Our oceanographic institute surveys the deep seabed from one ship. We need an autonomous underwater vehicle that works to 6,000 m, surveys for a day without a cable, and stops over single targets to photograph them. We want one vehicle, ready for next year's cruises. It must come home by itself even when all power has failed.

We supply the sensors: multibeam sounder, synthetic aperture sonar for both flanks, sub-bottom profiler, camera with lamps, line laser, obstacle sonar, water probe, and inertial unit with Doppler log. The set changes between cruises.

The crew lifts the vehicle by one hook, tows it by a line at the bow and stands it on deck without a cradle. It lives in salt water, from 2 °C at depth to 40 °C on deck.

The maker is a job shop for sheet metal, turned parts and plastics. One vehicle can't pay for moulds for a whole hull, and the shop's vacuum former draws no deeper than 760 mm.

| Need | Target or limit |
|---|---|
| Number | 1 a year |
| Depth | 6,000 m (610 bar) |
| Survey | 24 h at 1.2 m/s, mean draw 900 W |
| Supply on board and for charging | 150 V DC |
| Hover | holds heading, height and pitch at zero speed |
| Length, width, height over everything | 5.0 x 2.1 x 1.75 m |
| Mass in air | 3,000 kg |
| Lift at the hook | 80 kN |
| Tow at the bow | 32 kN ahead, 13 kN sideways |
| Retrimming on deck, hull closed | 30 kg in water, either way |
| Return after total loss of power | starts to rise within 4 days |
| Cost of made parts, without sensors, batteries and drives | €400,000 |

**Design reasoning**

## What depth, hook and clock ask for

At 6,000 m the sea presses with 610 bar. A day at 900 W takes 0.9 x 24 = 21.6 kWh. The hook's 80 kN is three times the weight of a 2,700 kg vehicle, so I take 2,700 kg as the design mass, under the limit of 3,000 kg.

## Let the sea in

One dry hull would be simplest to wire. In grade 2 titanium, a 900 mm bore needs about 1,250 mm outside for this pressure. That is 2,660 kg per metre of length, and it displaces only 1,260 kg of water. It loses on mass alone.

So the hull floods. Syntactic foam gives the lift, and only separate housings resist pressure. Three of them, 250 across and 360 long over their caps, hold control, power and drives. At 1.25 times rated pressure, the stress in the seal seats, where the wall is thinnest, is √3 x 76.3 x 125² / (125² - 90²) = 274 MPa. Grade 2 yields at 275. Motors and fin actuators are filled with oil at 0.5 bar over the sea, so they need no pressure wall.

## A day at 1.2 m/s

The hull's section is 1.03 m². With an assumed drag coefficient of 0.2, drag is 0.5 x 1,027 x 1.2² x 1.03 x 0.2 = 152 N. At 50% efficiency that takes 365 W. Sensors and computers take about 435 W, which leaves 100 W for fins and losses. Two 14 kWh batteries give 28 kWh.

A single stern propeller can't turn the vehicle at rest. Two pods 1,540 apart can, so they win.

## Hovering without paying for it

Two vertical thrusters in tunnels, 3,170 apart, hold height and pitch. They could also hold the vehicle down at depth, where it gains an estimated 26 kg of lift. That is 128 N each, and by the 3/2 power law from 300 N at 950 W it costs about 525 W, over half the budget.

Instead, a pump moves sea water in and out of two 15.9 l titanium spheres. They lie abreast near the centre of buoyancy, so filling them hardly changes the trim.

## Fins that stay off the deck

With fins in an upright cross, the lower one would reach about 704 below the hull's axis for the same exposed span. The skids' soles are at 615. In an X, the lower tips reach 579 at 30° of helm and clear the deck by 36.

| Drive | Needs | Has |
|---|---|---|
| Main propeller | 76 N x 1.2 m/s / 0.5 = 182 W; 3.2 N m at about 550 rpm | 14 N m, direct |
| Fin | 86 N x 68 mm = 6 N m, stalled | 40 N m through a 100:1 strain wave gear |
| Heave thruster | 12 kg out of trim: 59 N each | 300 N |
| Ballast pump | 180 bar x 1.6 cm³ / 2π / 0.9 = 5.1 N m | 6 N m |
| Weight release | 494 N on the stem and about 790 N in the pin's guide, x 0.3 = 385 N, plus its spring | 900 N |

The fin's side load bends its 25 mm stock to about 14 MPa. It puts 0.7 kN on the outer 6010 bearing, which bears 16 kN at rest.

## One hook, one tow point

Three ring frames make the backbone, with a shelf and two lattice side frames in each bay. A titanium lifting beam sits between the side frames on eight M16 bolts: 10 kN each, or 64 MPa in shear. The towing horn stands on the bow ring with four M12. Insulating bushes and shims keep both off the aluminium.

Two 15 mm knees carry the batteries' forward strap up around the ballast spheres to the side frames beside the lifting beam.

Beside a weld, 5052 falls to about 90 MPa, of which only 65 is guaranteed. At 80 kN on the hook, a 16 mm strip of the knees reaches an estimated 120 and the tail deck 86; at 32 kN ahead, the bow ring's upper ledge reaches 96. So knees, upper ledges and tail deck are 5083-H116, which keeps at least 125 beside a weld.

## A hull with few moulds

A moulded laminate hull would be stiffer, but its moulds serve one vehicle. I use 6 mm ASA instead. Flat and singly curved covers are cut by laser and bent hot where needed. Only nose, tail and dorsal fairing are vacuum-formed, and top and bottom halves share a shape. The tail is 1,048 long, so its last part is a separate tip, bonded on at 760.

At 610 bar and 2 °C the plastic shrinks 0.65% against the frame: 10 mm on the 1,576 mm covers. Their screws to frame and foam stand in slots that point at one still point.

| Pieces | Material | Process and what it asks |
|---|---|---|
| Frame | aluminium 5052-H32; knees, upper ledges and tail deck 5083-H116 | laser, some bent, welded; tabs and slots locate most main plates |
| Lifting point, horn | titanium grade 2 | laser and turning, welded |
| Housings, actuator cases | titanium grade 2 | turned; each seal bore with its face |
| Fairings | ASA | vacuum-formed; at least 1.2° of draft |
| Covers | ASA | laser, bent hot |
| Motor cans | aluminium 6061-T6 | turned |
| Shafts, fin stocks | stainless 316 | turned |
| Wings, fins | phenolic laminate | routed in halves |
| Tunnels | PVC | sawn from tube |
| Saddles, ballast rack, spinners | acetal | routed, turned |
| Skids, nose bumper | HDPE | sawn, routed |
| Propellers, domes, mast | PA12 | sintered, no tools |
| Drop and trim weights | steel S235 | turned, laser |

Batteries, foam, motors, gears, sensors, connectors and ballast spheres are bought.

## Coming home dead

Two 58 kg steel weights hang in guide tubes. One ends the descent and the other starts the ascent. Powered pins release them, from the main supply or an emergency cell. If both supplies are dead, a galvanic link between each weight and its stem parts after about three days.

Four wells, open from below, take steel discs of 1.06 kg in water. With this payload they hold 32 of 84.

## Cables, assembly and service

All leads leave a housing by one cap, so its rack is wired on the bench and the tube slides over it. Trunks run in rubber combs along the side frames. Two oil-filled junction boxes serve most sensors, and clear hoses join the actuators to their compensators.

The frame is welded first. Tunnels, ballast units and housings go in from above, then batteries from below and spheres from the sides. Foam, tail drives, covers and fairings follow, and the drop weights come last. They are jacked up from below, which needs a raised cradle: on its skids the vehicle leaves only 115 mm under the guide tubes. Both weights go on every dive and the brief allows no cradle, so I ask the institute: may one stand on deck for reloading? If not, the weights must be divided into pieces that pass under the tubes, and how these join has to be worked out. The skids come off before the middle belly cover. Sounder, camera, Doppler log and batteries come out downward, and the 140 mm under the hull is too little, so my question about the cradle covers this work too. Charging, data, master and stop plugs sit beside the lifting post.

## Check against the brief

The model that follows has no divided drop weights. Its release waits for the institute's leave to use a cradle or, failing that, the divided weights and another way to raise the vehicle for work from below.

| Target | Verdict |
|---|---|
| 1 a year | met: only nose, tail and dorsal fairing need vacuum-forming moulds; readiness for next year's cruises is open until the makers of batteries, foam and spheres give delivery times |
| 6,000 m | to be tested: 219 MPa in the housings at depth, but no margin beyond 1.25 times; the caps' ports and the tubes' screw threads raise stress locally, which must be worked out first, and caps or tubes thickened if they would yield |
| 24 h at 900 W | met on capacity: 28 / 0.9 = 31 h |
| 1.2 m/s | to be tested: the drag coefficient is assumed |
| 150 V | met on board: both batteries are rated 150 V; charging isn't shown, as a full lithium-ion battery stands above its rated voltage: its maker must say whether 150 V fills it, or a charger must be added |
| Hover | to be tested; four thrusters cover surge, yaw, heave and pitch |
| 5.0 x 2.1 x 1.75 m | met: 4.52 x 1.87 x 1.55 m, over tail bulbs, propellers and whip antenna |
| 3,000 kg | not shown: 2,700 kg is the design mass; the pieces' masses must be summed, and the vehicle weighed |
| Lift 80 kN | to be tested in a proof lift: the knees reach an estimated 120 MPa in a 16 mm strip beside a weld, where 5083 keeps at least 125 |
| Tow 32 and 13 kN | met ahead by estimate: 96 MPa in the bow ring's ledge, also beside a weld, against 125; sideways the ledge's stress is still to be worked out, then tested |
| Retrim 30 kg | to be tested: 34 kg can come off and 55 kg go on, but the nuts must be reached up the wells from 140 mm above the deck |
| On deck without a cradle | missed for reloading the drop weights and for work from below; otherwise it stands on its skids |
| Rise within 4 days | to be tested: links rated at three days |
| 2 to 40 °C | to be tested: covers and skids have room to slide on their screws |
| €400,000 | not costed: the shop must price the made parts before release; served by laser-cut covers, shared formed shapes, tabbed plates and sintered parts |

5052 forms and welds easily, so the rest of the frame keeps it, provided that its stresses beside welds, still to be listed, stay under 65 MPa. The knees' margin is thin even in 5083: 5 MPa, on an estimate that the proof lift has to confirm; otherwise they must be thicker. A second thin margin is the ascent: with both weights gone, an estimated 39 kg of lift remains at the surface, and full tanks take about 33 of it. Weighing in water must confirm the 6 kg left, or trim discs must come out, and foam be added if that leaves less than 30 kg of them for retrimming.

design.py (build123d, millimetres) builds the pieces and their assembly, and ends with product, the parts list, where each made piece names the folder of its shop programs. Its other words: bodies: what moves as one, the first standing still; joins: how the copies of a body hold; joints: a tree, each at 0 in the pose drawn; couples: gears, screws, belts and cables; cables: drawn only; order: each copy with the way it comes from, and how far; show: about six seconds of the product at work; yearly: how many are made in a year; spec: the ratings, loads, sizes and flows of such a product; drives: what moves each axis; balances: it walks, flies, swims or balances; tolerances: datums, sizes and fits that matter, by piece. Part 1 of 6:

FILE: design.py
import functools
import math
from bisect import bisect
from collections import defaultdict
from contextlib import contextmanager

from build123d import *


# Hull. y runs aft from the nose, +x is port, and heights count from the hull's axis.
AXIS_Z = 615
HALF_W, HALF_H, CORNER = 560, 475, 190
FLAT_X, FLAT_Z = HALF_W - CORNER, HALF_H - CORNER
SKIN, SEAM = 6, 2
SHRINK, SWELL = 0.0065, 0.002  # of the covers against the frame: at 610 bar and 2 C, and on deck at 50 C
RINGS = BOW, MIDDLE, STERN = 665, 1685, 3335
BAYS = {"Bow": (BOW, MIDDLE), "Middle": (MIDDLE, STERN)}
SIDES = (1, -1)
BAND_W = 70
COVER_END = BAND_W / 2 + SEAM
RAIL_X, RAIL_W = 160, 50
FLANK_SEAM_Z = 195
BILGE_SEAM, STRAKE_ARC = 12, 14  # degrees round the bilge
GUARD_T, GUARD_TOP, GUARD_SIDE = 10, 60, 180
EYE_Z = -232
VENT_D = 122
VENTS = [(308, 805), (308, 1535)]
WELLS, WELL_D, WELL_WALL, WELL_DEPTH = [(92, 775), (-92, 775)], 84, 3, 40
SEAT_Y, SEAT_R, SEAT_TOP, SEAT_BOTTOM = 1075, 200, 265, -113
HATCH_Y, HATCH_Z, HATCH_L, HATCH_H = 2150, 40, 215, 115
DRAINS = [(815, -160), (815, -205)]
RINSING_PORT = Pos(90, 1975, HALF_H)
HOOD_VENT, SHOULDER_VENT = (355, 500), (2690, 42)  # x and y; y and degrees up the shoulder
SEAM_PAIR_Y, SEAM_PAIR = 255, 52

# Frame, all under the covers
BULKHEAD_T, FRAME_T, SHELF_T, SHELF_X = 12, 12, 8, 540
KNEE_T, CORBEL_X, CORBEL_L, CORBEL_H = 15, 482, 180, 220
FOAM_PARTING, KNEE_PLAY = 6, 1.5  # the middle bay's row of foam blocks parts at the knees, and the blocks beside them end clear of their faces
KNEE_Y = MIDDLE + BULKHEAD_T / 2 + (STERN - MIDDLE - BULKHEAD_T - FOAM_PARTING) * 2 / 5 + FOAM_PARTING / 2
BACKING_T, PLUG_WELD_D = 12, 14
TAB_W, TAB_L, TAB_PLAY, TAB_ZS, SHELF_TAB_X = 60, 4.5, 0.4, (70, 250), 300  # tabs and slots locate the plates for welding
BUSHES, BUSH_T = {10: (13, 24, 8), 12: (15.5, 28, 32), 16: (21, 36, 12)}, 2  # insulating bushes by thread: hole, flange and length
LEDGE_W, LEDGE_SCREW = 124, 53
RAIL_LEDGE_W, RAIL_SCREW_X = 76, 223
STRINGER_Z, STRINGER_H, STRINGER_SCREW_Z = -FLAT_Z, 70, -232
UNDER_LEDGE = HALF_H - 2 * SKIN
SKID_X, SKID_W, SKID_SCREW_X, SKID_SCREW_Y, SKID_SUNK, PAD_T = 335, 70, 16, 22, 90, 20
SKID_SLEEVE, SKID_SHRINK, SKID_SWELL = 14, 15, 7  # polyethylene shrinks 13.4 between its feet at 6000 m and 2 C, and grows 6.3 at 45 C
SKID_H = AXIS_Z - HALF_H
ANODE_X, ANODE_Z = 70, -420

# Nose and tail
RIM_PROUD, RIM_DRAFT = 1.7, 0.022  # the formed fairings need draft at their rims
TRIM_PLAY = 0.12  # at the trimmed edge of a formed piece
NOSE_L = BOW - COVER_END
NOSE_PLAN, NOSE_PROFILE = 2.1, 2.35  # powers of the nose's superellipses
BUMPER_H, BUMPER_W, BUMPER_PROUD, BUMPER_PLATE = 50, 40, 4, 6
NOSE_DECK_Z = -BUMPER_H / 2
NOSE_SPLIT = BUMPER_H / 2 + BUMPER_PLATE
SONAR_OPENING = (224, 270)
CHEEK_Y, CHEEK_Z, CHEEK_L, CHEEK_H, PATCH_T, PATCH_GAP = 330, -118, 310, 150, 3, 0.2
TAIL_Y, TAIL_L = STERN + COVER_END, 1048
TAIL_JOINT = 760  # the former draws no deeper, so a tip is bonded on flush
TAIL_SIDE_SLOPE, TAIL_TOP_SLOPE, TAIL_EASE = 0.29, 0.49, 260
TAIL_DECK_T, TAIL_TONGUE = 12, 40
TAIL_WINDOW, TAIL_VENT = (3525, -130, 95, 60), (4100, 88)  # y, z, length and height; y and z
SPAR_Y, SPAR_X, SPAR_H, GIRDER_H, GIRDER_TABS, SPAR_TAB_X = 4160, 350, 100, 330, (120, 670), 280
CLEAT_YS, CLEAT_Z, CLEAT, LAP = (3820, 4090), 45, (50, 60, 10), (440, 70)
BULB_X, BULB_R = 272, 56
TUNNEL_D, TUNNEL_WALL, TUNNEL_FLANGE, TUNNEL_FLANGE_T = 240, 6, 262, 12
BOW_TUNNEL_Y, STERN_TUNNEL_Y = 430, 3600
HEAVE_Z, HEAVE_SCREW, HEAVE_SUNK = 200, 38, 7

# Top fittings
DORSAL_Y, DORSAL_L, DORSAL_H, DORSAL_WALL = 832, 678, 145, 3
DORSAL_CHORD, DORSAL_PLAN = 740, (290, -170, -56)  # half width in powers of the root of the chord's share
MAST_Y, MAST_L, MAST_W, MAST_H, MAST_WALL, MAST_FLOOR, MAST_CAP_T = 1560, 240, 114, 250, 5, 61, 15
MAST_FOOT = 55  # the printer takes no more than the rest
HORN_T, HORN_H, HORN_BOLT_X, HORN_BOLT_Y = 20, 90, 32, 22
HORN_FOOT, HORN_FOOT_Y, HORN_FOOT_T, HORN_SHIM_T = (110, 130), 10, 15, 2
HORN_EYE = (-60, 62)
WELL = (2170, 2530)
LIFT_Y = sum(WELL) / 2
LIFT_LOW, LIFT_TOP, LIFT_T, LIFT_LID_T, LIFT_WEB, POST_H = 290, 430, 15, 15, 50, 250
LIFT_L, LIFT_SHIM_T, LIFT_BOLT_Y, LIFT_BOLT_IN = 280, 3, 105, 35
LIFT_X = RAIL_X - LIFT_SHIM_T - LIFT_T
POST_WINDOW, POST_WINDOW_R, POST_WINDOW_Z = (56, 84, 9), 52, 139
LID_PORTS = {"Charging socket": (-104, -25), "Deck plug": (-104, 25), "Data socket": (104, -25), "Master plug": (104, 25)}
LID_HOLE, LID_SCREW_X, LID_FLANGE_T, LID_BOOT = 26, 20, 5, 60  # each hole passes the plug on its cable's other end
MAST_DRAIN, ANTENNA_STUD, MODEM_STUD = Pos(0, -90), 33, 24
MAST_UNITS, MAST_LUG_T = {"Radio unit": (-15, 64, 95, -60), "Beacon unit": (76, 44, 110, 45)}, 4  # y, across, high, and y of the screws that hold it

# Wings and pods
POD_X, POD_Y, POD_R, POD_RING_T = 770, 4280, 90, 15
POD_PORT_X, WING_CABLE_Y, WING_SLOT, WING_BED_R, GROMMET_X, DOME_SEAT = 45, 4140, (300, 460), 10.5, 350, 12
WING_FOILS = [(290, 3810, 4347, 26), (840, 4095, 4422, 16)]  # span, leading edge, trailing edge, height over the core
WING_END, FINGER_END, FINGER_Y, KEYHOLE_D = 620, 825, 4118, 26
WING_SCREWS = [(500, 4040), (440, 4215), (585, 4215)]
PROPELLER_PITCH, PROPELLER_Z, PROPELLER_POSE, HUB_R, HUB_L = 220, 140, 40, 38, 60
BLADE_ROWS = [(30, 50, 22, 0), (62, 80, 13, 0), (95, 100, 8, 8), (123, 90, 5.5, 26), (141, 58, 4, 46), (148, 20, 3, 62)]  # radius, chord, thickness, skew

# Fins. Each lies in a plane at 45 degrees that meets the tail deck at FIN_X; its stock leaves the skin FIN_EXIT out along that plane.
FIN_X, FIN_Y, FIN_EXIT, FIN_DIHEDRAL, FIN_RAKE = 170, 3950, 322, 45, 22
FIN_FOILS = [(200, 3748, 4234, 34), (745, 4105, 4262, 11)]  # span, leading edge, trailing edge, half thickness
FIN_ROOT_GAP, FIN_RANGE, FIN_STOP = 10, 30, 35
FIN_SCREWS = [(450, 4130), (560, 4150), (660, 4140)]
NOSE_LAND, TAIL_LAND = 5, 2  # a foil's half keeps upright edges for the cutter
STOCK_D, STOCK_L, STOCK_SCREWS = 25, 220, (90, 170)
FOIL_THREAD = 12

# Fin actuator, along its axis from the seat of its flange
ACTUATOR_DEPTH, ACTUATOR_R, SPINDLE_TOP, MOTOR_END, CAP_END = 132, 52, 106, -96, -110
LEAD_CHANNEL, LEAD_R, LEAD_Z = (32, 5.5, 52), 31.5, -80  # radius, across and deep: a hole that opens into the stator's seat and runs on past the stator
SEAL_ZS, SEAL_W, SEAL_GAP = (82, 100), 8, 2
PILOT_R, SPIGOT_R, SPLINE_R = 7.994, 39.99, 34.995  # the middle of g6 in the flexspline's 16 bore and the bearings' 80 bore, and the circular spline
ACTUATOR_PORT, STOP_PIN_D, STOP_PIN_Z, CIRCLIP_Z, FLANGE_HOLES = 21, 12, 46, 36.05, 8
WAVE_KEY, WAVE_TOP, WAVE_WASHER_T = (4, 4, 12, -20.5), -12, 1.5  # DIN 6885 A: wide, high, long, and its middle along the shaft
JOURNAL_R = {"6001": 6.004, "6005": 12.504, "6010": 25.005}  # the middle of k6
BONDED_R = {"6001": 14.012, "6005": 23.512}  # these outer rings slide in and are held by retaining compound; the 6010's slide in H7 and are shut in
BRACKET_T, BRACKET_W, BRACKET_BEND, JIG_HOLE = 12, 144, 18, 8.5

# Pressure housings, along their axes from the tube's end at the port cap
HOUSING_R, SEAT_BORE_R, TUBE_L, CAP_T, SPIGOT_L, HOUSING_Z = 125, 90, 290, 35, 25, 135
CAP_GROOVES, GROOVE_W, GROOVE_DEPTH = (6, 15), 4.8, 2.8
HOUSINGS = {"control": (1025, -1), "power": (2205, 1), "drive": (3115, -1)}  # y, and the way the tube runs
COLLAR_AT, COLLAR_T, COLLAR_W, COLLAR_EAR, COLLAR_SCREW_X, SADDLE_SCREW_X = (45, 245), 25, 310, 30, 144, 90
RACK_T, RACK_BEND, RACK_W, RACK_END, RACK_RING_T, RACK_TENON, SPACER_H, LUG_T = 5, 6, 174, 264, 10, 160, 8, 4
PLUG_L, POD_PLUG_L, PLUG_THREAD = 62, 105, 12
LARGE_PLUG_D, LARGE_PLUG_L, LARGE_THREAD = 42, 90, 22
PORT_R, LARGE_PORT_R, INNER_PORT_R = 62, 66, 25
PORT_ANGLES = {  # degrees from the top, row by row, on each side; side 0 is the middle
    "control": {1: (36, 72, 108, 144), -1: (36, 72, 108, 144), 0: (0, 180, 180)},
    "power": {1: (47, 85, 118, 149), -1: (47, 85), 0: (0, 180)},
    "drive": {1: (42, 76, 110, 145), -1: (42, 76, 110, 145), 0: (0, 180)}}
LARGE_PORTS, GAUGE_PORT = [("power", 1, 0), ("power", -1, 0), ("power", 0, 0), ("drive", 0, 0)], ("control", 0, 2)  # housing, side and row; the large ones are M24, the rest M12
SAFETY_BOARD, FIN_BOARD, BOARD_T, BOARD_HOLE_IN = (100, 80), (90, 64), 1.6, 4
SAFETY_PLUGS = {"bus": (-42, 18), "cell": (-29, 33), "master plug": (3, 32), "deck plug": (18, 32), "coil": (42, 21), "descent": (42, -3), "ascent": (42, -26), "trip": (24, -34), "leak": (-4, -34)}
FIN_PLUGS = {"bus": (-37, 18), "motor": (37, 9), "sensors": (37, -20)}

# Batteries, ballast, weights and sensors
BATTERY_X, BATTERY_Y, BATTERY_Z, BATTERY_R, BATTERY_L = 220, 2120, -232, 208, 1200
BATTERY_PLUG = (70, -200)
STRAP_YS, STRAP_W, STRAP_T, STRAP_FOOT, STRAP_GAP, BATTERY_SADDLE_T = (KNEE_Y, 3205), 90, 6, 30, 2, 40
BATTERY_SADDLE_YS = [y + s * (STRAP_W - BATTERY_SADDLE_T) / 2 for y, s in zip(STRAP_YS, SIDES)]
TANK_X, TANK_Z, TANK_R, TANK_WALL, TANK_GAP, TANK_NECK = 356, 240, 165, 9, 3, 185  # a sphere each side, at the centre of buoyancy
TANK_DIP, TANK_SPLAY, TANK_OUTLET = 38, 38, 10  # its two necks point inboard and down, one forward and one aft
TANK_LUGS, TANK_LUG_R, TANK_LUG_W, TANK_LUG_T = (-80, 0, 80), 200, 32, 8
BALLAST_Y, BALLAST_RACK, FOOT_T, FOOT_L, NOZZLE_L = 1435, (300, 460, 15), 8, 24, 16
BALLAST_UNITS = {  # x and y on the rack, turn, length, width and height
    "Ballast pump": (-85, -62, 0, 280, 120, 122), "Oil reservoir": (10, -52, 0, 300, 60, 100), "Intensifier": (95, -42, 0, 320, 100, 102),
    "Pump drive": (-75, 172, 90, 100, 100, 110), "Valve block": (74, 185, 90, 100, 80, 90)}
NOZZLES = {  # unions and plugs on each unit's top
    "Ballast pump": [(0, -98), (0, -48), (0, 100)], "Oil reservoir": [(0, -108), (0, -8)], "Intensifier": [(0, -68), (0, -18), (0, 82), (0, 127)],
    "Pump drive": [(-32, 0), (-16, 28), (16, 28), (32, 0), (16, -28), (-16, -28)], "Valve block": [(-20, 25), (-20, -25), (20, 0)]}
WEIGHT_D, WEIGHT_H, STEM_D, NECK_D = 180, 290, 30, 14
LINK_H, LINK_STUD, LINK_NECK, CATHODE_D, CATHODE_T, LINK_BUSH_L, LINK_BUSH_T = 30, 20, (8, 10), 50, 2, 18, 4
PIN_D, PIN_Z, PIN_STROKE, WEIGHT_FALL = 10, -70, 12, 480
CANISTER_R, CANISTER_FLAT, CANISTER_FOOT, STEM_BORE = 40, 36, -125, 30.6
GUIDE_D, GUIDE_WALL, GUIDE_FOOT, SAFETY_PIN_D, SAFETY_PIN_Z, SAFETY_PIN_DRAW = 200, 5, -500, 12, -484, 240
RELEASES = {"descent": 860, "ascent": 1470}
NAVIGATOR, CAMERA = (-145, 1870), (135, 1870)  # the log's four beams, 30 degrees off plumb, pass inboard of the skid
SOUNDER_Y, SOUNDER_TOP, HANGER_X, HANGER_T = 1080, -300, 180, 6
ARRAY_L, ARRAY_Z, ARRAY_H, ARRAY_PLUG = 1440, -265, 30, 695
PROFILER, PROBE, OBSTACLE_Y = (275, 450), (-420, 400), 205
PROBE_END, PROBE_PORT_YS, PROBE_PORT_Z = -260, (250, 520), -215  # it draws the sea in through the cheek and puts it out again further aft
LAMP_XS, LASER_X, LAMP_Y, LAMP_FOOT_Z = (325, -325), 200, 550, -410
BOX_Z, GLAND_OUT, GLAND_X, GLAND_ZS = -180, 59, 95, (-130, -163, -197, -230)
COMPENSATORS = [(-25, 1850, 0, 1), (0, 3900, -TAIL_DECK_T / 2, -1), (0, 4060, -TAIL_DECK_T / 2, -1)]

# Syntactic foam: section and length of each straight block, and the box that each block in the tail fills
FOAM_DENSITY, FOAM_ROOM = 545, 18  # grams a litre, and how far it lies under the skin's outside
FOAM_X, FOAM_ROD_Z, FOAM_POCKET_D, CROWN_ROD_Y = RAIL_X + FRAME_T, 305, 48, 3775
FOAM = {
    "Shoulder foam": ([(FOAM_X, 0), (540, 0), (540, 336), (495, 410), (421, 455), (FOAM_X, 455)], 323),
    "Spine foam": ([(2 - RAIL_X, 283), (RAIL_X - 2, 283), (RAIL_X - 2, 455), (2 - RAIL_X, 455)], 323),
    "Bilge foam": ([(240, -455), (421, -455), (495, -410), (540, -336), (540, -SHELF_T), (240, -SHELF_T)], 250),
    "Flank foam": ([(436, -400), (500, -400), (540, -336), (540, -SHELF_T), (436, -SHELF_T)], 420),
    "Cradle foam": ([(1, -455), (421, -455), (495, -410), (540, -336), (540, -SHELF_T), (436, -SHELF_T), (436, -280), (1, -280)], 370),
    "Saddle foam": ([(-434, -170), (434, -170), (434, -SHELF_T), (-434, -SHELF_T)], 370),
    "Sensor foam": ([(270, -450), (434, -450), (434, -SHELF_T), (270, -SHELF_T)], 310),
    "Nose foam": ([(175, NOSE_DECK_Z), (446, NOSE_DECK_Z), (446, 300), (400, 380), (330, 415), (175, 415)], 325),
}
TANK_FOAMS = {"Left tank foam": 1, "Right tank foam": -1}  # the end that holds half a sphere
FOAM |= dict.fromkeys([*TANK_FOAMS, "Aft shoulder foam"], FOAM["Shoulder foam"])
FOAM |= {"Trim foam": (FOAM["Bilge foam"][0], 160), "Long spine foam": FOAM["Spine foam"]}
SPINE_REACH = 105  # a long spine block stands out so much further at one end
TAIL_FOAM = {
    "Port tail foam": ((175, HALF_W), (3364, 3750), (TAIL_DECK_T / 2, HALF_H)),
    "Starboard tail foam": ((-HALF_W, -175), (3364, 3750), (TAIL_DECK_T / 2, HALF_H)),
    "Crown foam": (316, (3402, 3815), (100, HALF_H)),
    "Ridge foam": (316, (3820, SPAR_Y - 6), (TAIL_DECK_T / 2, HALF_H)),
    "Port quarter foam": ((178, HALF_W), (3915, WING_CABLE_Y - 15), (TAIL_DECK_T / 2, HALF_H)),
    "Starboard quarter foam": ((-HALF_W, -178), (3915, WING_CABLE_Y - 15), (TAIL_DECK_T / 2, HALF_H)),
    "Starboard keel foam": ((73, RAIL_X), (3820, SPAR_Y - 6), (80, HALF_H)),
    "Port keel foam": ((-RAIL_X, -73), (3820, SPAR_Y - 6), (80, HALF_H)),  # both lie turned over, under the deck
    "Tip foam": (2 * HALF_W, (SPAR_Y + FRAME_T + 6, 4400), (TAIL_DECK_T / 2, HALF_H)),
}
WELL_FOAMS = {"Port well foam": "Starboard tail foam", "Starboard well foam": "Port tail foam"}  # the same blocks turned over under the deck, with a trim well
TAIL_FOAM |= {name: TAIL_FOAM[like] for name, like in WELL_FOAMS.items()}
FOAM_LITRES = {"Shoulder foam": 51.7, "Left tank foam": 37.1, "Right tank foam": 37.1, "Aft shoulder foam": 50, "Spine foam": 17.2, "Bilge foam": 32, "Flank foam": 16.4, "Cradle foam": 24.9,
               "Saddle foam": 18.7, "Nose foam": 36.8, "Port tail foam": 52.2, "Starboard tail foam": 52.2, "Crown foam": 24.7, "Ridge foam": 22.1, "Port quarter foam": 5.6,
               "Starboard quarter foam": 5.6, "Tip foam": 12.8, "Trim foam": 16.6, "Sensor foam": 21.7, "Long spine foam": 23, "Port keel foam": 4.7, "Starboard keel foam": 4.7,
               "Port well foam": 48.3, "Starboard well foam": 48.3}
FOAM_RODS = {  # thread, and x and z of the washer
    "Shoulder foam": (12, 510, FOAM_ROD_Z), "Spine foam": (12, 510, FOAM_ROD_Z), "Bilge foam": (8, 340, -425), "Flank foam": (8, 470, -370), "Cradle foam": (8, 470, -370),
    "Trim foam": (8, 470, -370), "Sensor foam": (8, 350, -425), "Nose foam": (12, 400, 340), "Tail foam": (12, 270, 395), "Crown foam": (12, 0, 285)}
FOAM_RODS |= dict.fromkeys([*TANK_FOAMS, "Aft shoulder foam"], FOAM_RODS["Shoulder foam"]) | {"Long spine foam": FOAM_RODS["Spine foam"]}
FOAM_RELIEFS = {  # over screws and nuts, x and z
    "Shoulder foam": ((200, 480), (0, 4)), "Aft shoulder foam": ((FOAM_X, 480), (0, 22)), "Saddle foam": ((-102, 102), (-20, -SHELF_T)), "Nose foam": ((200, 384), (NOSE_DECK_Z, NOSE_DECK_Z + 4))}
FOAM_PADS = {"Spine foam": [(130, HALF_H), (-130, HALF_H)], "Bilge foam": [(280, -HALF_H)], "Cradle foam": [(150, -HALF_H)]}  # they carry the flat covers, x and z of the screw's head
FOAM_PADS["Long spine foam"] = FOAM_PADS["Spine foam"]
# Four trim wells, open from below, each hold up to 21 discs of 1.07 kg in water: x, y, the rod's upper end, and the discs in each well with this payload
TRIM_D, TRIM_T, TRIM_FOOT = 100, 20, 448
TRIM_WELLS = {"fore": (315, 837, 0, 11), "aft": (280, 3455, TAIL_DECK_T / 2, 5)}
BLOCK_YS = {"Bow": [BOW + BULKHEAD_T / 2 + (MIDDLE - BOW - BULKHEAD_T) * (k + 0.5) / 3 for k in range(3)],
            "Middle": [KNEE_Y + math.copysign(FOAM_PARTING / 2, k) + (STERN - MIDDLE - BULKHEAD_T - FOAM_PARTING) * k / 5 for k in (-1.5, -0.5, 0.5, 1.5, 2.5)]}
SPINE_YS = {"Bow": BLOCK_YS["Bow"][1:], "Middle": BLOCK_YS["Middle"][:1] + BLOCK_YS["Middle"][3:]}
BILGE_YS = BLOCK_YS["Bow"][1:]
LONG_SPINES = {SPINE_YS["Bow"][0]: 1, SPINE_YS["Middle"][1]: 1}  # y, and 1 if the long end points forward
FLANK_FOAM_Y, SENSOR_FOAM_Y, CRADLE_YS, NOSE_FOAM_Y, TAIL_FOAM_Y, SPINE_HOLE = 2080, 1955, (2590, 2961), 494, 3543, 49

# Cable lanes along the side frames: x, z and the thickest cable; and the combs that hold them
LANES = {"A": (140, 262, 17), "B": (140, 240, 10), "C": (118, 266, 10), "D": (140, 218, 10), "E": (118, 244, 8), "F": (96, 268, 8), "G": (74, 268, 8)}
COMB_T, COMB_YS = 10, (745, 1135, 1600, 1960, 2580, 3190)

# Standard parts
PITCH = {3: 0.5, 4: 0.7, 5: 0.8, 6: 1, 8: 1.25, 10: 1.5, 12: 1.75, 16: 2, 20: 2.5, 24: 3}
CLEARANCE = {3: 3.4, 4: 4.5, 5: 5.5, 6: 6.6, 8: 9, 10: 11, 12: 13.5, 16: 17.5}
TAP_DRILL = {3: 2.5, 4: 3.3, 5: 4.2, 6: 5, 8: 6.8, 10: 8.5, 12: 10.2, 16: 14, 20: 17.5, 24: 21}
CAP_HEAD = {3: (5.5, 2.5), 4: (7, 3), 5: (8.5, 4), 6: (10, 5), 8: (13, 6), 10: (16, 8), 12: (18, 10), 16: (24, 14)}  # ISO 4762: across, key
BUTTON_HEAD = {3: (5.7, 1.65), 6: (10.5, 3.3)}  # ISO 7380: across, high
SUNK_HEAD = 2.24  # ISO 10642
NUTS = {6: (10, 5.2, 7), 8: (13, 6.8, 9.2), 10: (16, 8.4, 11.4), 12: (18, 10.8, 14.4), 16: (24, 14.8, 19.6)}  # ISO 7040: across flats, the hexagon's height, and all
THIN_NUT_H = 4  # ISO 4035 M8
WASHERS, WASHER_T = {8: 28, 12: 44}, 3  # ISO 7094
PLAIN_WASHERS = {10: (10.5, 20, 2), 16: (17, 30, 3)}  # ISO 7089
WIDE_WASHER = (6.4, 18, 1.6)  # ISO 7093
SINKS = {CLEARANCE[m]: round(SUNK_HEAD * m, 2) for m in CLEARANCE}

UP, DOWN, AFT, FORE, PORT, STARBOARD = (Vector(v) for v in ((0, 0, 1), (0, 0, -1), (0, 1, 0), (0, -1, 0), (1, 0, 0), (-1, 0, 0)))
LOWER_HALF = Rot(0, 180, 0)
BASE, TOP = (Align.CENTER, Align.CENTER, Align.MIN), (Align.CENTER, Align.CENTER, Align.MAX)


# ---- Places

def at(x, y, z, way=UP):
    return Plane((x, y, z), z_dir=way).location


def across(y, z=0):
    """For a plate that stands across the hull, its back at y."""
    return Plane((0, y, z), x_dir=PORT, z_dir=FORE).location


def lengthwise(x, y=0, z=0):
    """For a plate that stands along the hull, its starboard face at x."""
    return Plane((x, y, z), x_dir=AFT, z_dir=PORT).location


def circle_of(count, radius, z, way=UP, start=0):
    return [at(radius * cosd(a), radius * sind(a), z, way) for a in (start + 360 * k / count for k in range(count))]


def sind(a):
    return math.sin(math.radians(a))


def cosd(a):
    return math.cos(math.radians(a))


def axis_of(place):
    return Plane(place).z_dir


def sunk_by(places, depth):
    return [p * Pos(0, 0, -depth) for p in places]


def middle_of(bay):
    return sum(BAYS[bay]) / 2


def length_of(bay, short_by):
    return BAYS[bay][1] - BAYS[bay][0] - 2 * short_by


def spaced(bay, count):
    return [BAYS[bay][0] + length_of(bay, 0) * (k + 1) / (count + 1) for k in range(count)]


def sided(side, y=0):
    """A piece drawn to port, turned end for end to starboard."""
    return Pos(0, y, 0) * Rot(0, 0, 90 - 90 * side)


# ---- Sections

def along(curve, y):
    k = min(max(bisect(curve, (y,)), 1), len(curve) - 1)
    (y0, v0), (y1, v1) = curve[k - 1], curve[k]
    return v0 + (v1 - v0) * (y - y0) / (y1 - y0)


def inset(curve, wall):
    moved = []
    for k, (y, v) in enumerate(curve):
        (y0, v0), (y1, v1) = curve[max(k - 1, 0)], curve[min(k + 1, len(curve) - 1)]
        run = math.hypot(y1 - y0, v1 - v0)
        moved.append((y + wall * (v1 - v0) / run, v - wall * (y1 - y0) / run))
    return moved


def rows_inside(rows, wall):
    """Rows (y, half width, half height, corner radius) of the face that lies a wall's thickness inside."""
    q = math.sqrt(0.5)
    sizes = (lambda r: r[1], lambda r: r[2], lambda r: (r[1] + r[2] - 2 * r[3]) * q + r[3])
    wide, high, diagonal = (inset([(r[0], size(r)) for r in rows], wall) for size in sizes)
    return [(y, along(wide, y), along(high, y), ((along(wide, y) + along(high, y)) * q - d) / (2 * q - 1)) for y, d in diagonal]


def nose_width(u):
    return (HALF_W + RIM_PROUD - RIM_DRAFT * NOSE_L) * (1 - max(u, 0) ** NOSE_PLAN) ** (1 / NOSE_PLAN) + RIM_DRAFT * NOSE_L * (1 - u)


@functools.cache
def nose_rows():
    rows = []
    for k in range(401):
        u = cosd(3 + 88 * k / 400)
        high = (HALF_H + RIM_PROUD - RIM_DRAFT * NOSE_L) * (1 - max(u, 0) ** NOSE_PROFILE) ** (1 / NOSE_PROFILE) + RIM_DRAFT * NOSE_L * (1 - u)
        rows.append((NOSE_L * (1 - u), nose_width(u), high, (CORNER + RIM_PROUD) * nose_width(u) / nose_width(0) * (1 + 0.3 * max(u, 0) ** 1.5)))
    return rows


def tail_row(y):
    eased = math.hypot(y, TAIL_EASE) - TAIL_EASE
    wide, high = (half + RIM_PROUD - slope * eased - RIM_DRAFT * y for half, slope in ((HALF_W, TAIL_SIDE_SLOPE), (HALF_H, TAIL_TOP_SLOPE)))
    round_share = (CORNER + RIM_PROUD) / (HALF_H + RIM_PROUD)
    return y, wide, high, high * (round_share + (0.85 - round_share) * (math.hypot(y, 120) - 120) / (TAIL_L - 113))


@functools.cache
def tail_rows():
    return [tail_row(-10 + (TAIL_L + 40) * k / 400) for k in range(401)]


def lofted(rows):
    with BuildPart() as body:
        for y, wide, high, corner in rows:
            with BuildSketch(Plane.XZ.offset(-y)):
                RectangleRounded(2 * wide, 2 * high, corner)
        loft()
    return body.part


@functools.cache
def nose_body(wall):
    return lofted(rows_inside(nose_rows(), wall)[::20])


@functools.cache
def tail_body(wall):
    return lofted(rows_inside(tail_rows(), wall)[::20])


def on_nose(y, z, side, proud=0):
    """A place on the upright part of the nose's cheek."""
    wide = lambda v: nose_width(1 - v / NOSE_L)
    normal = Vector(side, -(wide(y + 0.5) - wide(y - 0.5)), 0).normalized()
    return Plane(Vector(side * wide(y), y, z) + normal * proud, x_dir=UP.cross(normal), z_dir=normal)


def on_tail(y, z, side, proud=0):
    """A place on the upright part of the tail's flank."""
    wide = lambda v: tail_row(v - TAIL_Y)[1]
    normal = Vector(side, wide(y - 0.5) - wide(y + 0.5), 0).normalized()
    return Plane(Vector(side * wide(y), y, z) + normal * proud, x_dir=UP.cross(normal), z_dir=normal)


def nose_plan(inside):
    """The nose seen from above, so far inside its skin."""
    half = [(0, 0), *((NOSE_L * (1 - cosd(a / 4)), nose_width(cosd(a / 4))) for a in range(16, 361))]
    moved = [(inside, 0), *inset(half, inside)[15:-1:15], (NOSE_L, half[-1][1] - inside)]
    points = [(-x, y) for y, x in moved[:0:-1]] + [(x, y) for y, x in moved]
    return Face(Wire([Edge.make_spline([Vector(p) for p in points]), Edge.make_line(points[-1], points[0])]))


def tail_plan(outside=0):
    half = [Vector(wide + outside, TAIL_Y + y) for y, wide, _, _ in (tail_row(TAIL_L * k / 16) for k in range(17))]
    other = [Vector(-p.X, p.Y) for p in half]
    return Face(Wire([Edge.make_spline(half), Edge.make_line(half[-1], other[-1]), Edge.make_spline(other[::-1]), Edge.make_line(other[0], half[0])]))


def flat(points):
    """A face on the XY plane that looks up, whichever way its corners run."""
    area = sum(a[0] * b[1] - a[1] * b[0] for a, b in zip(points, points[1:] + points[:1]))
    return Face(Wire.make_polygon(points if area > 0 else points[::-1]))


def rounded(points, radius):
    face = flat(points)
    return face.fillet_2d(radius, face.vertices())


def half_section(profile):
    """A turned piece's section through (radius, z) corners; a third number chamfers the corner."""
    points = []
    for k, (r, z, *edge) in enumerate(profile):
        here = Vector(r, 0, z)
        neighbours = (Vector(p[0], 0, p[1]) for p in (profile[k - 1], profile[(k + 1) % len(profile)]))
        points += [here + (n - here).normalized() * edge[0] for n in neighbours] if edge else [here]
    return Face(Wire.make_polygon(points))


def strip_spans(strip):
    """A bent strip is (start, heading, thickness, lengths and (angle, inside radius) bends), along its underside in x and z."""
    (x, z), heading, thickness, steps = strip
    for step in steps:
        length, angle, radius = (0, *step) if isinstance(step, tuple) else (step, 0, 0)
        yield (x, z), heading, length, angle, radius
        under = radius + thickness if angle > 0 else -radius
        x += length * cosd(heading) + under * (sind(heading + angle) - sind(heading))
        z += length * sind(heading) - under * (cosd(heading + angle) - cosd(heading))
        heading += angle


def strip_section(strip):
    thickness, edges, ends = strip[2], [], []
    for height in (0, thickness):
        run = []
        for (x, z), heading, length, angle, radius in strip_spans(strip):
            arm = (radius + thickness if angle > 0 else -radius) - height
            start = Vector(x - height * sind(heading), 0, z + height * cosd(heading))
            turned_by = lambda a: start + Vector(sind(heading + a) - sind(heading), 0, cosd(heading) - cosd(heading + a)) * arm
            run.append(Edge.make_three_point_arc(start, turned_by(angle / 2), turned_by(angle)) if angle else Edge.make_line(start, start + Vector(cosd(heading), 0, sind(heading)) * length))
        edges += run
        ends.append((run[0] @ 0, run[-1] @ 1))
    return Face(Wire(edges + [Edge.make_line(a, b) for a, b in zip(*ends)]))


def naca(t):
    """The share of its greatest thickness that a four-digit section has, at t squared along its chord."""
    u = t * t
    return (0.2969 * t - 0.126 * u - 0.3516 * u ** 2 + 0.2843 * u ** 3 - 0.1036 * u ** 4) / 0.1


def foil_point(foil, t):
    """Half of a NACA four-digit section, t from 0 at the leading edge to 1: span, y and height."""
    span, lead, trail, high = foil
    u = t * t
    land = NOSE_LAND + (TAIL_LAND - NOSE_LAND) * u
    return Vector(span, lead + (trail - lead) * u, land + naca(t) * (high - NOSE_LAND + 0.3 * (NOSE_LAND - TAIL_LAND)))


def foil_section(foil):
    steps = [k / 20 for k in range(21)]
    back = Edge.make_spline([foil_point(foil, t) for t in steps], parameters=steps)
    corners = [back @ 1, Vector(foil[0], foil[2], 0), Vector(foil[0], foil[1], 0), back @ 0]
    return Face(Wire([back, *(Edge.make_line(a, b) for a, b in zip(corners, corners[1:]))]))


def foil_edge(foils, span, which):
    return along([(f[0], f[which]) for f in foils], span)


# ---- Holes, each from z = 0 downward

def turned(profile):
    return Solid.revolve(half_section(profile), 360, Axis.Z)


def bore(d, depth, above=0):
    return turned([(0, above), (d / 2, above), (d / 2, -depth), (0, -depth)])


def drilled(d, depth):
    return turned([(0, 0), (d / 2, 0), (d / 2, -depth), (0, -depth - 0.3 * d)])


def tapped(m, depth, core_to=None):
    core, end = TAP_DRILL[m] / 2, core_to or depth + 3 * PITCH[m]
    return turned([(0, 0), (m / 2, 0), (m / 2, -depth), (core, -depth), (core, -end), (0, -end - 0.6 * core)])


def countersunk(m, depth):
    head, shank = SUNK_HEAD * m / 2, CLEARANCE[m] / 2
    return turned([(0, 2), (head + 2, 2), (shank, shank - head), (shank, -depth), (0, -depth)]).rotate(Axis.Z, 40)


def counterbored(m, depth, above, wide=1):
    head, shank = (CAP_HEAD[m][0] + wide) / 2, CLEARANCE[m] / 2
    return turned([(0, above), (head, above), (head, 0), (shank, 0), (shank, -depth), (0, -depth)])


def slotted(m, long, depth):
    return Solid.extrude(Pos(0, 0, 1) * oblong(long, CLEARANCE[m], CLEARANCE[m] / 2 - 0.1), DOWN * (depth + 1))


def cut(tool, places, frame=Location()):
    """Cuts a hole at each place; frame is where the piece in hand stands among these places."""
    if places:
        with Locations(*[frame.inverse() * p for p in places]):
            add(tool, mode=Mode.SUBTRACT)


# ---- Where the fasteners stand, all

UPPER_STATIONS = [(100, HALF_H, 90), (250, HALF_H, 90), (345, HALF_H, 90), (HALF_W, 240, 0), (HALF_W, 100, 0)]  # x, z and the way the skin faces
LOWER_STATIONS = [(HALF_W, -160, 0), (FLAT_X + CORNER * cosd(55), -FLAT_Z - CORNER * sind(55), -55), (220, -HALF_H, -90)]
TIE_STATIONS = [(x, HALF_H, 90) for x in (225, 297.5, FLAT_X)]


def skin_screws(stations, ys, sides=SIDES, proud=0):
    return [at(s * x, y, z, (s * cosd(a), 0, sind(a))) * Pos(0, 0, proud) for y in ys for s in sides for x, z, a in stations]


def end_ys(bay):
    return BAYS[bay][0] + LEDGE_SCREW, BAYS[bay][1] - LEDGE_SCREW


def edge_screws(bay, station, sides):
    return skin_screws([station], spaced(bay, 2 if bay == "Bow" else 3), sides)


RAIL_STATION, STRINGER_STATION = (RAIL_SCREW_X, HALF_H, 90), (HALF_W, STRINGER_SCREW_Z, 0)
SEAM_STATION = (HALF_W, FLANK_SEAM_Z + 16, 0)
WELL_LEDGE_W = 36
WELL_LEDGE_YS = WELL[0] - WELL_LEDGE_W / 2, WELL[1] + WELL_LEDGE_W / 2


def pad_screws(foam, ys, sides=SIDES):
    return [sided(side, y) * at(x, 0, z, UP if z > 0 else DOWN) for y in ys for side in sides for x, z in FOAM_PADS[foam]]


BOW_TOP_SCREWS = skin_screws(UPPER_STATIONS[:1], end_ys("Bow")) + pad_screws("Spine foam", SPINE_YS["Bow"], [1])
FORE_TOP_SCREWS = skin_screws(UPPER_STATIONS[:1], (end_ys("Middle")[0], WELL_LEDGE_YS[0])) + pad_screws("Spine foam", SPINE_YS["Middle"][:1], [1])
AFT_TOP_SCREWS = skin_screws(UPPER_STATIONS[:1], (WELL_LEDGE_YS[1], end_ys("Middle")[1])) + pad_screws("Spine foam", SPINE_YS["Middle"][1:], [1])
WASHER_SEAT = RIM_PROUD - 0.15
NOSE_HOOD_SCREWS = skin_screws(UPPER_STATIONS[:1] + UPPER_STATIONS[3:], [BOW - LEDGE_SCREW], proud=WASHER_SEAT)
TIE_SCREWS = skin_screws(TIE_STATIONS, [BOW - LEDGE_SCREW], proud=RIM_PROUD + PATCH_T)
NOSE_CHIN_SCREWS = skin_screws(LOWER_STATIONS, [BOW - LEDGE_SCREW], proud=WASHER_SEAT)
TAIL_SCREWS = {1: skin_screws(UPPER_STATIONS, [STERN + LEDGE_SCREW], proud=WASHER_SEAT), -1: skin_screws(LOWER_STATIONS, [STERN + LEDGE_SCREW], proud=WASHER_SEAT)}
BUMPER_SCREWS = [Pos(on_nose(y, NOSE_SPLIT, s, -24).origin) for y in (25, 200, 520) for s in SIDES]
HORN_SCREWS = [Pos(a * HORN_BOLT_X, BOW + b * HORN_BOLT_Y, HALF_H + HORN_SHIM_T + HORN_FOOT_T) for b in SIDES for a in SIDES]
SKID_FEET = MIDDLE + SKID_SCREW_Y, STERN - SKID_SCREW_Y
SKID_SCREWS = [at(s * SKID_SCREW_X, y, SKID_SUNK - AXIS_Z, DOWN) for y in SKID_FEET for s in SIDES]
CLEAT_SCREWS = {up: [on_tail(y, up * CLEAT_Z, s, 0.05).location for y in CLEAT_YS for s in SIDES] for up in SIDES}
MAST_FRAME = Pos(0, MAST_Y, HALF_H)
MAST_SCREWS = [Pos(x, MAST_Y + y, HALF_H + MAST_FLOOR + MAST_LUG_T) for *_, y in MAST_UNITS.values() for x in (-24, 24)]
MAST_CAP_SCREWS = [Pos(s * 44, 0, MAST_H + MAST_CAP_T) for s in SIDES]
MAST_PORTS = [Pos(0, y, MAST_H + MAST_CAP_T) for y in (-78, -8, 68)] + [Pos(-30, -48, MAST_H + MAST_CAP_T)]
MODEM_PORT = Pos(0, BLOCK_YS["Bow"][1] + SPINE_HOLE, HALF_H)
LIFT_SCREWS = [at(s * LIFT_X, LIFT_Y + b * LIFT_BOLT_Y, z, (-s, 0, 0)) for s in SIDES for b in SIDES for z in (LIFT_LOW + LIFT_BOLT_IN, LIFT_TOP - LIFT_BOLT_IN)]
LID_SCREWS = [Pos(s * LID_SCREW_X, 0, LID_FLANGE_T) for s in SIDES]
POST_SCREWS = circle_of(4, 34, -LIFT_LID_T, DOWN, 45)
TUNNEL_SCREWS = circle_of(4, 150, TUNNEL_FLANGE_T, start=45)
HEAVE_SCREWS = [at(0, TUNNEL_D / 2, HEAVE_Z + s * HEAVE_SCREW, AFT) for s in SIDES]
HEAVE_PORT = at(0, TUNNEL_D / 2 - HEAVE_SUNK, HEAVE_Z, AFT)
COLLAR_YS = [y + way * z for y, way in HOUSINGS.values() for z in COLLAR_AT]
SADDLE_SCREWS = [at(s * SADDLE_SCREW_X, 0, -SHELF_T, DOWN) for s in SIDES]
COLLAR_SCREWS = [Pos(s * COLLAR_SCREW_X, 0, HOUSING_Z + COLLAR_EAR) for s in SIDES]
BATTERY_SADDLE_SCREWS = [Pos(s * 55, 0, 0) for s in SIDES]
STRAP_SCREW_X, STRAP_SCREW_Y = BATTERY_X + BATTERY_R + 30, 26
STRAP_SCREWS = [at(a * STRAP_SCREW_X, b * STRAP_SCREW_Y, -SHELF_T - STRAP_GAP - STRAP_T, DOWN) for a in SIDES for b in SIDES]
BALLAST_FRAME = Pos(0, BALLAST_Y, BALLAST_RACK[2])
BALLAST_SCREWS = [Pos(x, y, 0) for x, y in ((-138, -215), (138, -215), (-138, 110), (138, 132))]
HANGER_SCREWS = [at(s * (HANGER_X + 36), y, -SHELF_T - HANGER_T, DOWN) for s in SIDES for y in (-55, 55)]
SOUNDER_SCREWS = [Pos(x, y, SOUNDER_TOP + HANGER_T) for x in (-120, 120) for y in (-55, 55)]
CANISTER_SCREWS = circle_of(4, 50, -SHELF_T - 10, DOWN, 45)
NAVIGATOR_SCREWS, CAMERA_SCREWS = (circle_of(4, r, -SHELF_T - 14, DOWN, start) for r, start in ((110, 40), (90, 0)))  # their tips come through beside the compensator, and the key passes the junction box
UNDER_NOSE_DECK = NOSE_DECK_Z - BUMPER_PLATE
PROFILER_SCREWS = circle_of(4, 92, UNDER_NOSE_DECK - 10, DOWN, 45)
PROBE_SCREWS = [at(s * 45, 0, UNDER_NOSE_DECK - 10, DOWN) for s in SIDES]
PROBE_PORTS = [on_nose(y, PROBE_PORT_Z, -1, -SKIN - 0.3).location * LOWER_HALF for y in PROBE_PORT_YS]
PROBE_NOZZLES = [at(0, 25 * s, PROBE_PORT_Z, AFT * s) for s in (-1, 1)]
OBSTACLE_SCREWS = [Pos(x, y, NOSE_DECK_Z) for x in (-70, 70) for y in (-45, 45)]
LAMP_SCREWS = [at(s * 45, BOW - BULKHEAD_T / 2 - 10 - LAMP_Y, LAMP_FOOT_Z, FORE) for s in SIDES]
BOX_SCREWS = [at(x, -10, BOX_Z + z, FORE) for x in (-20, 20) for z in (-84, 84)]
BOX_FRAMES = [Pos(0, BOW - BULKHEAD_T / 2, 0), sided(-1, MIDDLE + BULKHEAD_T / 2)]
COMPENSATOR_SCREWS = [Pos(0, s * 68, 8) for s in SIDES]
COMPENSATOR_FRAMES = [Pos(x, y, z) * Rot(0, 90 - 90 * up, 0) for x, y, z, up in COMPENSATORS]
ANODE_FRAMES = {ring: [at(s * ANODE_X, ring + way * BULKHEAD_T / 2, ANODE_Z, (0, way, 0)) for s in SIDES] for ring, way in zip(RINGS, (-1, -1, 1))}
ARRAY_SCREWS = [at(HALF_W, y, ARRAY_Z, PORT) for y in (-620, 0, 620)]
TAIL_CAP_SCREWS = [Pos(x, TAIL_Y + TAIL_L + 24, 14) for x in (60, 190)]
CAP_SCREWS = circle_of(6, 108, -CAP_T, DOWN)
RELIEF_PORT = at(0, 45, -CAP_T, DOWN)
REAR_CAP = Pos(0, 0, TUBE_L) * Rot(0, 180, 0)
RACK_SCREWS = [Pos(s * 18, 19, SPIGOT_L + RACK_T) for s in SIDES]
RACK_FRAME = Plane((0, 0, 0), x_dir=UP, z_dir=AFT).location  # x along the housing, z up from the rack's middle
LEAK_PROBE = at(SPIGOT_L, 0, -78, PORT)
DOME_SCREWS = circle_of(4, 79, -POD_RING_T - DOME_SEAT, DOWN, 45)
POD_COVER_SCREWS = circle_of(6, 81, 113)
OIL_PLUG_SUNK = 6
OIL_PLUGS = [at(0, s * (POD_R - OIL_PLUG_SUNK), z, AFT * s) for s, z in zip(SIDES, (27, 87.5))]  # the lower one fills and drains, the upper one bleeds
POD_PORTS = [at(s * POD_PORT_X, 0, 0, DOWN) for s in (-1, 1)]  # plug inboard, compensator outboard
MOUNT_SCREWS = circle_of(1, 60, 12, start=40) + circle_of(6, 60, 12, start=30)[1:]  # one is out of step, so that an actuator goes on one way only
TIE_BOLTS = circle_of(4, 46, CAP_END, DOWN, 45)
SPLINE_SCREWS = circle_of(8, 31, -18, start=22.5)
CUP_SCREWS = circle_of(6, 13.5, 0, DOWN)
SPINDLE_HOLES = circle_of(FLANGE_HOLES, 18.5, SPINDLE_TOP)
FLANGE_SCREWS = circle_of(FLANGE_HOLES, 18.5, SPINDLE_TOP + 10, start=180 / FLANGE_HOLES)
STOP_SCREW = at(0.5 - ACTUATOR_R, 0, STOP_PIN_Z + 3, STARBOARD)
SEAL_PORTS = [at(0, s * ACTUATOR_R, SEAL_ZS[0] + SEAL_W + SEAL_GAP / 2, AFT * s) for s in SIDES]
JIG_PINS = [Pos(15, s * 45, BRACKET_T) for s in SIDES]
ACTUATOR_PORTS = [at(0, s * ACTUATOR_PORT, CAP_END, DOWN) for s in SIDES]  # plug, oil nipple


def placed(frame, places):
    return [frame * p for p in places]


def bow_side_screws(side):
    return skin_screws(UPPER_STATIONS[1:] + LOWER_STATIONS[:1], end_ys("Bow"), [side]) + edge_screws("Bow", RAIL_STATION, [side]) + edge_screws("Bow", STRINGER_STATION, [side])


def shoulder_screws(side):
    return skin_screws(UPPER_STATIONS[1:4], end_ys("Middle"), [side]) + edge_screws("Middle", RAIL_STATION, [side])


def seam_screws(side):
    return skin_screws([SEAM_STATION], [middle_of("Middle") + a * SEAM_PAIR_Y + b * SEAM_PAIR / 2 for a in SIDES for b in SIDES], [side])


def flank_screws(side):
    return skin_screws(UPPER_STATIONS[4:] + LOWER_STATIONS[:1], end_ys("Middle"), [side]) + edge_screws("Middle", STRINGER_STATION, [side])


def belly_screws(bay):
    return skin_screws(LOWER_STATIONS[1:], end_ys(bay)) + (pad_screws("Bilge foam", BILGE_YS) if bay == "Bow" else pad_screws("Cradle foam", CRADLE_YS))


# A cover floats on its screws, and shrinks toward a point halfway along it, on the top's middle, a shoulder or the keel; these count round the hull from the top.
CROWN, SHOULDER, KEEL = 0, FLAT_X + CORNER * math.pi / 4, 2 * (FLAT_X + FLAT_Z) + CORNER * math.pi


def girth_of(place):
    (x, _, z), normal = place.position, axis_of(place)
    x, z = min(abs(x), FLAT_X), max(min(z, FLAT_Z), -FLAT_Z)
    return (x if z > 0 else 2 * FLAT_X - x) + FLAT_Z - z + CORNER * math.radians(normal.get_angle(UP))


def floating(place, drift):
    """The middle of a screw's hole, with x along the way that the screw drifts in it, and the whole millimetres that it drifts."""
    middle = place.position + drift * (SHRINK - SWELL) / 2
    return Plane(middle, x_dir=drift, z_dir=axis_of(place)).location, math.ceil(drift.length * (SHRINK + SWELL))


def drifts(screws, still):
    ys = [p.position.Y for p in screws]
    round_hull = lambda p: AFT.cross(axis_of(p)) * math.copysign(1, p.position.X)
    return [floating(p, AFT * (p.position.Y - (min(ys) + max(ys)) / 2) + round_hull(p) * (girth_of(p) - still)) for p in screws]


def cover_holes(screws, still):
    """Slots that all point at the still point, and so locate the cover."""
    return [(slotted(6, CLEARANCE[6] + travel, 8), [place]) for place, travel in drifts(screws, still)]


def fairing_holes(spots):
    """Wide holes under washers or hinge plates."""
    return [(bore(CLEARANCE[6] - 0.1 + travel, 14, 1), [place]) for place, travel in spots]


def cheek_screws(side):
    return [on_nose(CHEEK_Y + y, CHEEK_Z + z, side, PATCH_GAP + PATCH_T).location for y in (-118, 135) for z in (-48, 48)]


def housing_frame(name):
    y, way = HOUSINGS[name]
    return Plane((0, y, HOUSING_Z), x_dir=(-way, 0, 0), z_dir=(0, way, 0)).location


def ports_of(name):
    return [(name, side, row) for side, angles in PORT_ANGLES[name].items() for row in range(len(angles))]


def cap_port(name, side, row):
    """In the housing's frame."""
    angle = PORT_ANGLES[name][side][row]
    radius = LARGE_PORT_R if (name, side, row) in LARGE_PORTS else INNER_PORT_R if (name, side, row) == GAUGE_PORT else PORT_R
    return at(-HOUSINGS[name][1] * side * radius * sind(angle), radius * cosd(angle), -CAP_T, DOWN)

def pod_frame(side):
    return Plane((side * POD_X, POD_Y, 0), x_dir=(side, 0, 0), z_dir=AFT).location


def release_frame(name):
    return Pos(0, RELEASES[name], 0)


def tank_frame(side):
    """z aft, and x toward the sphere's middle lug."""
    return Plane((side * TANK_X, KNEE_Y, TANK_Z), x_dir=(-side * cosd(TANK_DIP), 0, -sind(TANK_DIP)), z_dir=AFT).location


PIPE_NECK, RELIEF_NECK = Rot(0, 90 + TANK_SPLAY, 0), Rot(0, 90 - TANK_SPLAY, 0)
TANK_RELIEF = RELIEF_NECK * Pos(0, 0, TANK_NECK)
TANK_NUTS = [Rot(0, 0, a) * Pos(TANK_LUG_R, 0, KNEE_T / 2) for a in TANK_LUGS]
TANK_WASHERS = [p * at(0, 0, -KNEE_T, DOWN) for p in TANK_NUTS]
TANK_SCREWS = sunk_by(TANK_WASHERS, -BUSH_T - TANK_LUG_T)


def trim_rods(well):
    x, y, z, _ = TRIM_WELLS[well]
    return [Pos(s * x, y, z) for s in SIDES]


def on_ballast_rack(name):
    x, y, turn, *_ = BALLAST_UNITS[name]
    return Pos(x, y, 0) * Rot(0, 0, turn)


def foot_screws(name):
    return [Pos(0, s * (BALLAST_UNITS[name][3] + FOOT_L) / 2, FOOT_T) for s in SIDES]


def nozzles(name):
    return [Pos(x, y, BALLAST_UNITS[name][5]) for x, y in NOZZLES[name]]


VALVE_PORTS = [at(BALLAST_UNITS["Valve block"][4] / 2, y, z, PORT) for y, z in ((-30, 58), (30, 58), (0, 26))]  # to either tank, and from the sea
FINS = {"upper port fin": (1, 1), "upper starboard fin": (-1, 1), "lower port fin": (1, -1), "lower starboard fin": (-1, -1)}
STOCK_FRAME = Plane((FIN_EXIT, FIN_Y, 0), x_dir=(-sind(FIN_RAKE), cosd(FIN_RAKE), 0), z_dir=(cosd(FIN_RAKE), sind(FIN_RAKE), 0)).location * Pos(0, 0, -ACTUATOR_DEPTH)


def fin_plane(side, up):
    """x out along the span, y aft."""
    span = Vector(side * cosd(FIN_DIHEDRAL), 0, up * sind(FIN_DIHEDRAL))
    return Plane((side * FIN_X, 0, 0), x_dir=span, z_dir=span.cross(AFT)).location


def actuator_frame(side, up):
    """z along the stock, y away from the tail deck."""
    stock = Plane(fin_plane(side, up) * STOCK_FRAME)
    return Plane(stock.origin, x_dir=(UP * up).cross(stock.z_dir), z_dir=stock.z_dir).location


def bracket_frame(side, up):
    seat = Plane(actuator_frame(side, up))
    return Plane((seat.origin.X, seat.origin.Y, up * TAIL_DECK_T / 2), x_dir=(seat.z_dir.X, seat.z_dir.Y, 0), z_dir=UP * up).location


def foil_screws(foils, spots, core=0):
    """Seat and length of each screw: the longest whose head stays under the foil's back."""
    screws = []
    for span, y in spots:
        foil = [span, *(foil_edge(foils, span, k) for k in (1, 2, 3))]
        room = foil_point(foil, math.sqrt((y - foil[1]) / (foil[2] - foil[1]))).Z - 6.5
        length = max(n for n in (16, 20, 25, 30, 35, 40) if n - FOIL_THREAD - core <= room)
        screws.append((Pos(span, y, length - FOIL_THREAD - core), length))
    return screws


FIN_SEATS, WING_SEATS = foil_screws(FIN_FOILS, FIN_SCREWS), foil_screws(WING_FOILS, WING_SCREWS, TAIL_DECK_T)
STOCK_SEATS = {hand: [Pos((STOCK_FRAME * Pos(0, 0, SPINDLE_TOP + z)).position) * at(0, 0, hand * (STOCK_D / 2 + 4), UP * hand) for z in STOCK_SCREWS] for hand in SIDES}

# Units on the racks: what is bought, grams, centre along and across the rack, side, and length, width and height
RACK_UNITS = {
    "control": {
        "Vehicle computer": ("PC/104 vehicle computer 24 V 15 W with CAN and Ethernet", 450, [(98, 0, 1)], (92, 110, 45)),
        "Payload computer": ("payload computer 24 V 45 W with 8 TB of storage", 600, [(207, 0, 1)], (76, 110, 55)),
        "Ethernet switch": ("8-port gigabit Ethernet switch 12 V 5 W", 200, [(210, 38, -1)], (66, 62, 26)),
        "Emergency cell": ("emergency battery 19 V 2.5 Ah with its own 24 V charger, protection and thermistor", 420, [(210, -36, -1)], (66, 56, 42)),
    },
    "power": {
        "Fuse block": ("block of resettable solid-state fuses 200 V with ideal diodes and precharge: 80 A for each battery and the drives, 25 A charging, 16 A pump, 6 A each converter", 800, [(105, 0, 1)], (66, 118, 40)),
        "Main contactor": ("sealed two-pole contactor 320 V 100 A, coil 24 V 4 W with suppressor", 430, [(205, 29, 1)], (66, 54, 54)),
        "Distribution block": ("terminal block with a switched, resettable fuse for each outlet of 48 V, 24 V and 12 V, on CAN", 200, [(205, -38, -1)], (66, 54, 30)),
        "Insulation monitor": ("insulation monitor for 150 V DC", 160, [(105, -38, -1)], (66, 54, 28)),
        "48 V converter": ("isolated converter 150 V to 48 V 600 W", 420, [(105, 38, -1)], (66, 62, 32)),
        "24 V converter": ("isolated converter 150 V to 24 V 500 W", 300, [(205, 38, -1)], (66, 62, 32)),
        "12 V converter": ("isolated converter 150 V to 12 V 100 W", 180, [(205, -33, 1)], (66, 62, 22)),
    },
    "drive": {
        "Branch fuse block": ("block of four resettable solid-state fuses 200 V 25 A on a busbar of 100 A, with CAN terminals", 300, [(155, 0, 1)], (72, 50, 32)),
        "Thruster drive": ("brushless servo drive 200 V 20 A with CAN and safe torque off", 320, [(x, y, 1) for x in (105, 205) for y in (56, -56)], (72, 46, 32)),
    },
}
RACK_BOARDS = {"control": ("Safety board", SAFETY_BOARD, [(108, 0, -1)]), "drive": ("Fin driver board", FIN_BOARD, [(x, y, -1) for x in (108, 206) for y in (35, -35)])}


def on_rack(x, y, side):
    return Pos(x, y, side * RACK_T / 2) * Rot(90 - 90 * side, 0, 0)


def unit_screws(size):
    return [Pos(s * (size[0] / 2 + 6), 0, LUG_T) for s in SIDES]


def board_holes(size):
    return [Pos(a * (size[0] / 2 - BOARD_HOLE_IN), b * (size[1] / 2 - BOARD_HOLE_IN), 0) for a in SIDES for b in SIDES]



def hoop(inside, start=0):
    """Half of the hull's section, so far inside the skin, as a strip from flank to flank over the top."""
    bend = (90, CORNER - inside - SKIN)
    return (HALF_W - inside, start), 90, SKIN, [FLAT_Z - start, bend, 2 * FLAT_X, bend, FLAT_Z - start]


BAND_STRIP, LEDGE_STRIP = hoop(0), hoop(SKIN)


def tabs(spots, turn=0):
    """Tabs on an edge that runs along the sketch's x, or so far turned."""
    with Locations(spots):
        Rectangle(TAB_W, 2 * TAB_L, turn)


def slots(spots, thickness, turn=0):
    with Locations(spots):
        Rectangle(TAB_W + TAB_PLAY, thickness + TAB_PLAY, turn, mode=Mode.SUBTRACT)


GIRDER_X = RAIL_X + FRAME_T / 2


def bulkhead(ring):
    frame = across(ring + BULKHEAD_T / 2)
    inner, outer = (205, CORBEL_X - 12) if ring == STERN else (110, 500)
    with BuildPart() as plate:
        with BuildSketch():
            RectangleRounded(2 * (HALF_W - 2 * SKIN), 2 * UNDER_LEDGE, CORNER - 2 * SKIN)
            with Locations((0, 146)):
                RectangleRounded(304, 268, 10, mode=Mode.SUBTRACT)
            with Locations((0, 362)):
                RectangleRounded(290, 84, 30, mode=Mode.SUBTRACT)
            for s in SIDES:
                for window in ([(205, 40), (490, 40), (205, 370)], [(500, 95), (500, 330), (420, 415), (225, 415)],
                               [(inner, -60), (outer, -60), (outer, -300), (420, -380), (inner, -380)]):
                    add(rounded([(s * x, z) for x, z in window], 25), mode=Mode.SUBTRACT)
            slots([(s * GIRDER_X, up * z) for s in SIDES for z in TAB_ZS for up in (SIDES if ring == STERN else [1])], FRAME_T, 90)
            slots([(s * SHELF_TAB_X, -SHELF_T / 2) for s in SIDES], SHELF_T)
        extrude(amount=BULKHEAD_T)
        cut(bore(8, BULKHEAD_T), ANODE_FRAMES[ring], frame)
        if ring != STERN:
            cut(bore(6, 30), placed(BOX_FRAMES[RINGS.index(ring)], BOX_SCREWS), frame)
        if ring == BOW:
            cut(bore(6, 30), [Pos(x, LAMP_Y, 0) * p for x in (*LAMP_XS, LASER_X) for p in LAMP_SCREWS], frame)
    return plate.part


def make_bow_bulkhead():
    return bulkhead(BOW)


def make_middle_bulkhead():
    return bulkhead(MIDDLE)


def make_stern_bulkhead():
    return bulkhead(STERN)


def half_ring(strip, width, *holes, frame=Location()):
    with BuildPart() as ring:
        extrude(strip_section(strip), amount=width / 2, both=True)
        for tool, places in holes:
            cut(tool, places, frame)
    return ring.part


SKID_HOLES = (bore(CLEARANCE[10], SKID_H), [Pos(s * SKID_X, -MIDDLE, 0) * p for s in SIDES for p in SKID_SCREWS[:2]])  # at the bow ring they drain
HORN_HOLES = (bore(BUSHES[12][0], 60), placed(Pos(0, -BOW, 0), HORN_SCREWS))


def make_upper_band():
    return half_ring(BAND_STRIP, BAND_W)


def make_bow_band():
    return half_ring(BAND_STRIP, BAND_W, HORN_HOLES)


def make_lower_band():
    return half_ring(BAND_STRIP, BAND_W, SKID_HOLES, frame=LOWER_HALF)


def plug_welds(up):
    """Through these a ledge is welded to its band, so that no bead lies in the covers' way."""
    return bore(PLUG_WELD_D, 20), skin_screws([(70, up * HALF_H, up * 90), (280, up * HALF_H, up * 90), (HALF_W, up * 60, 0), (HALF_W, up * 180, 0)], (-22, 22))
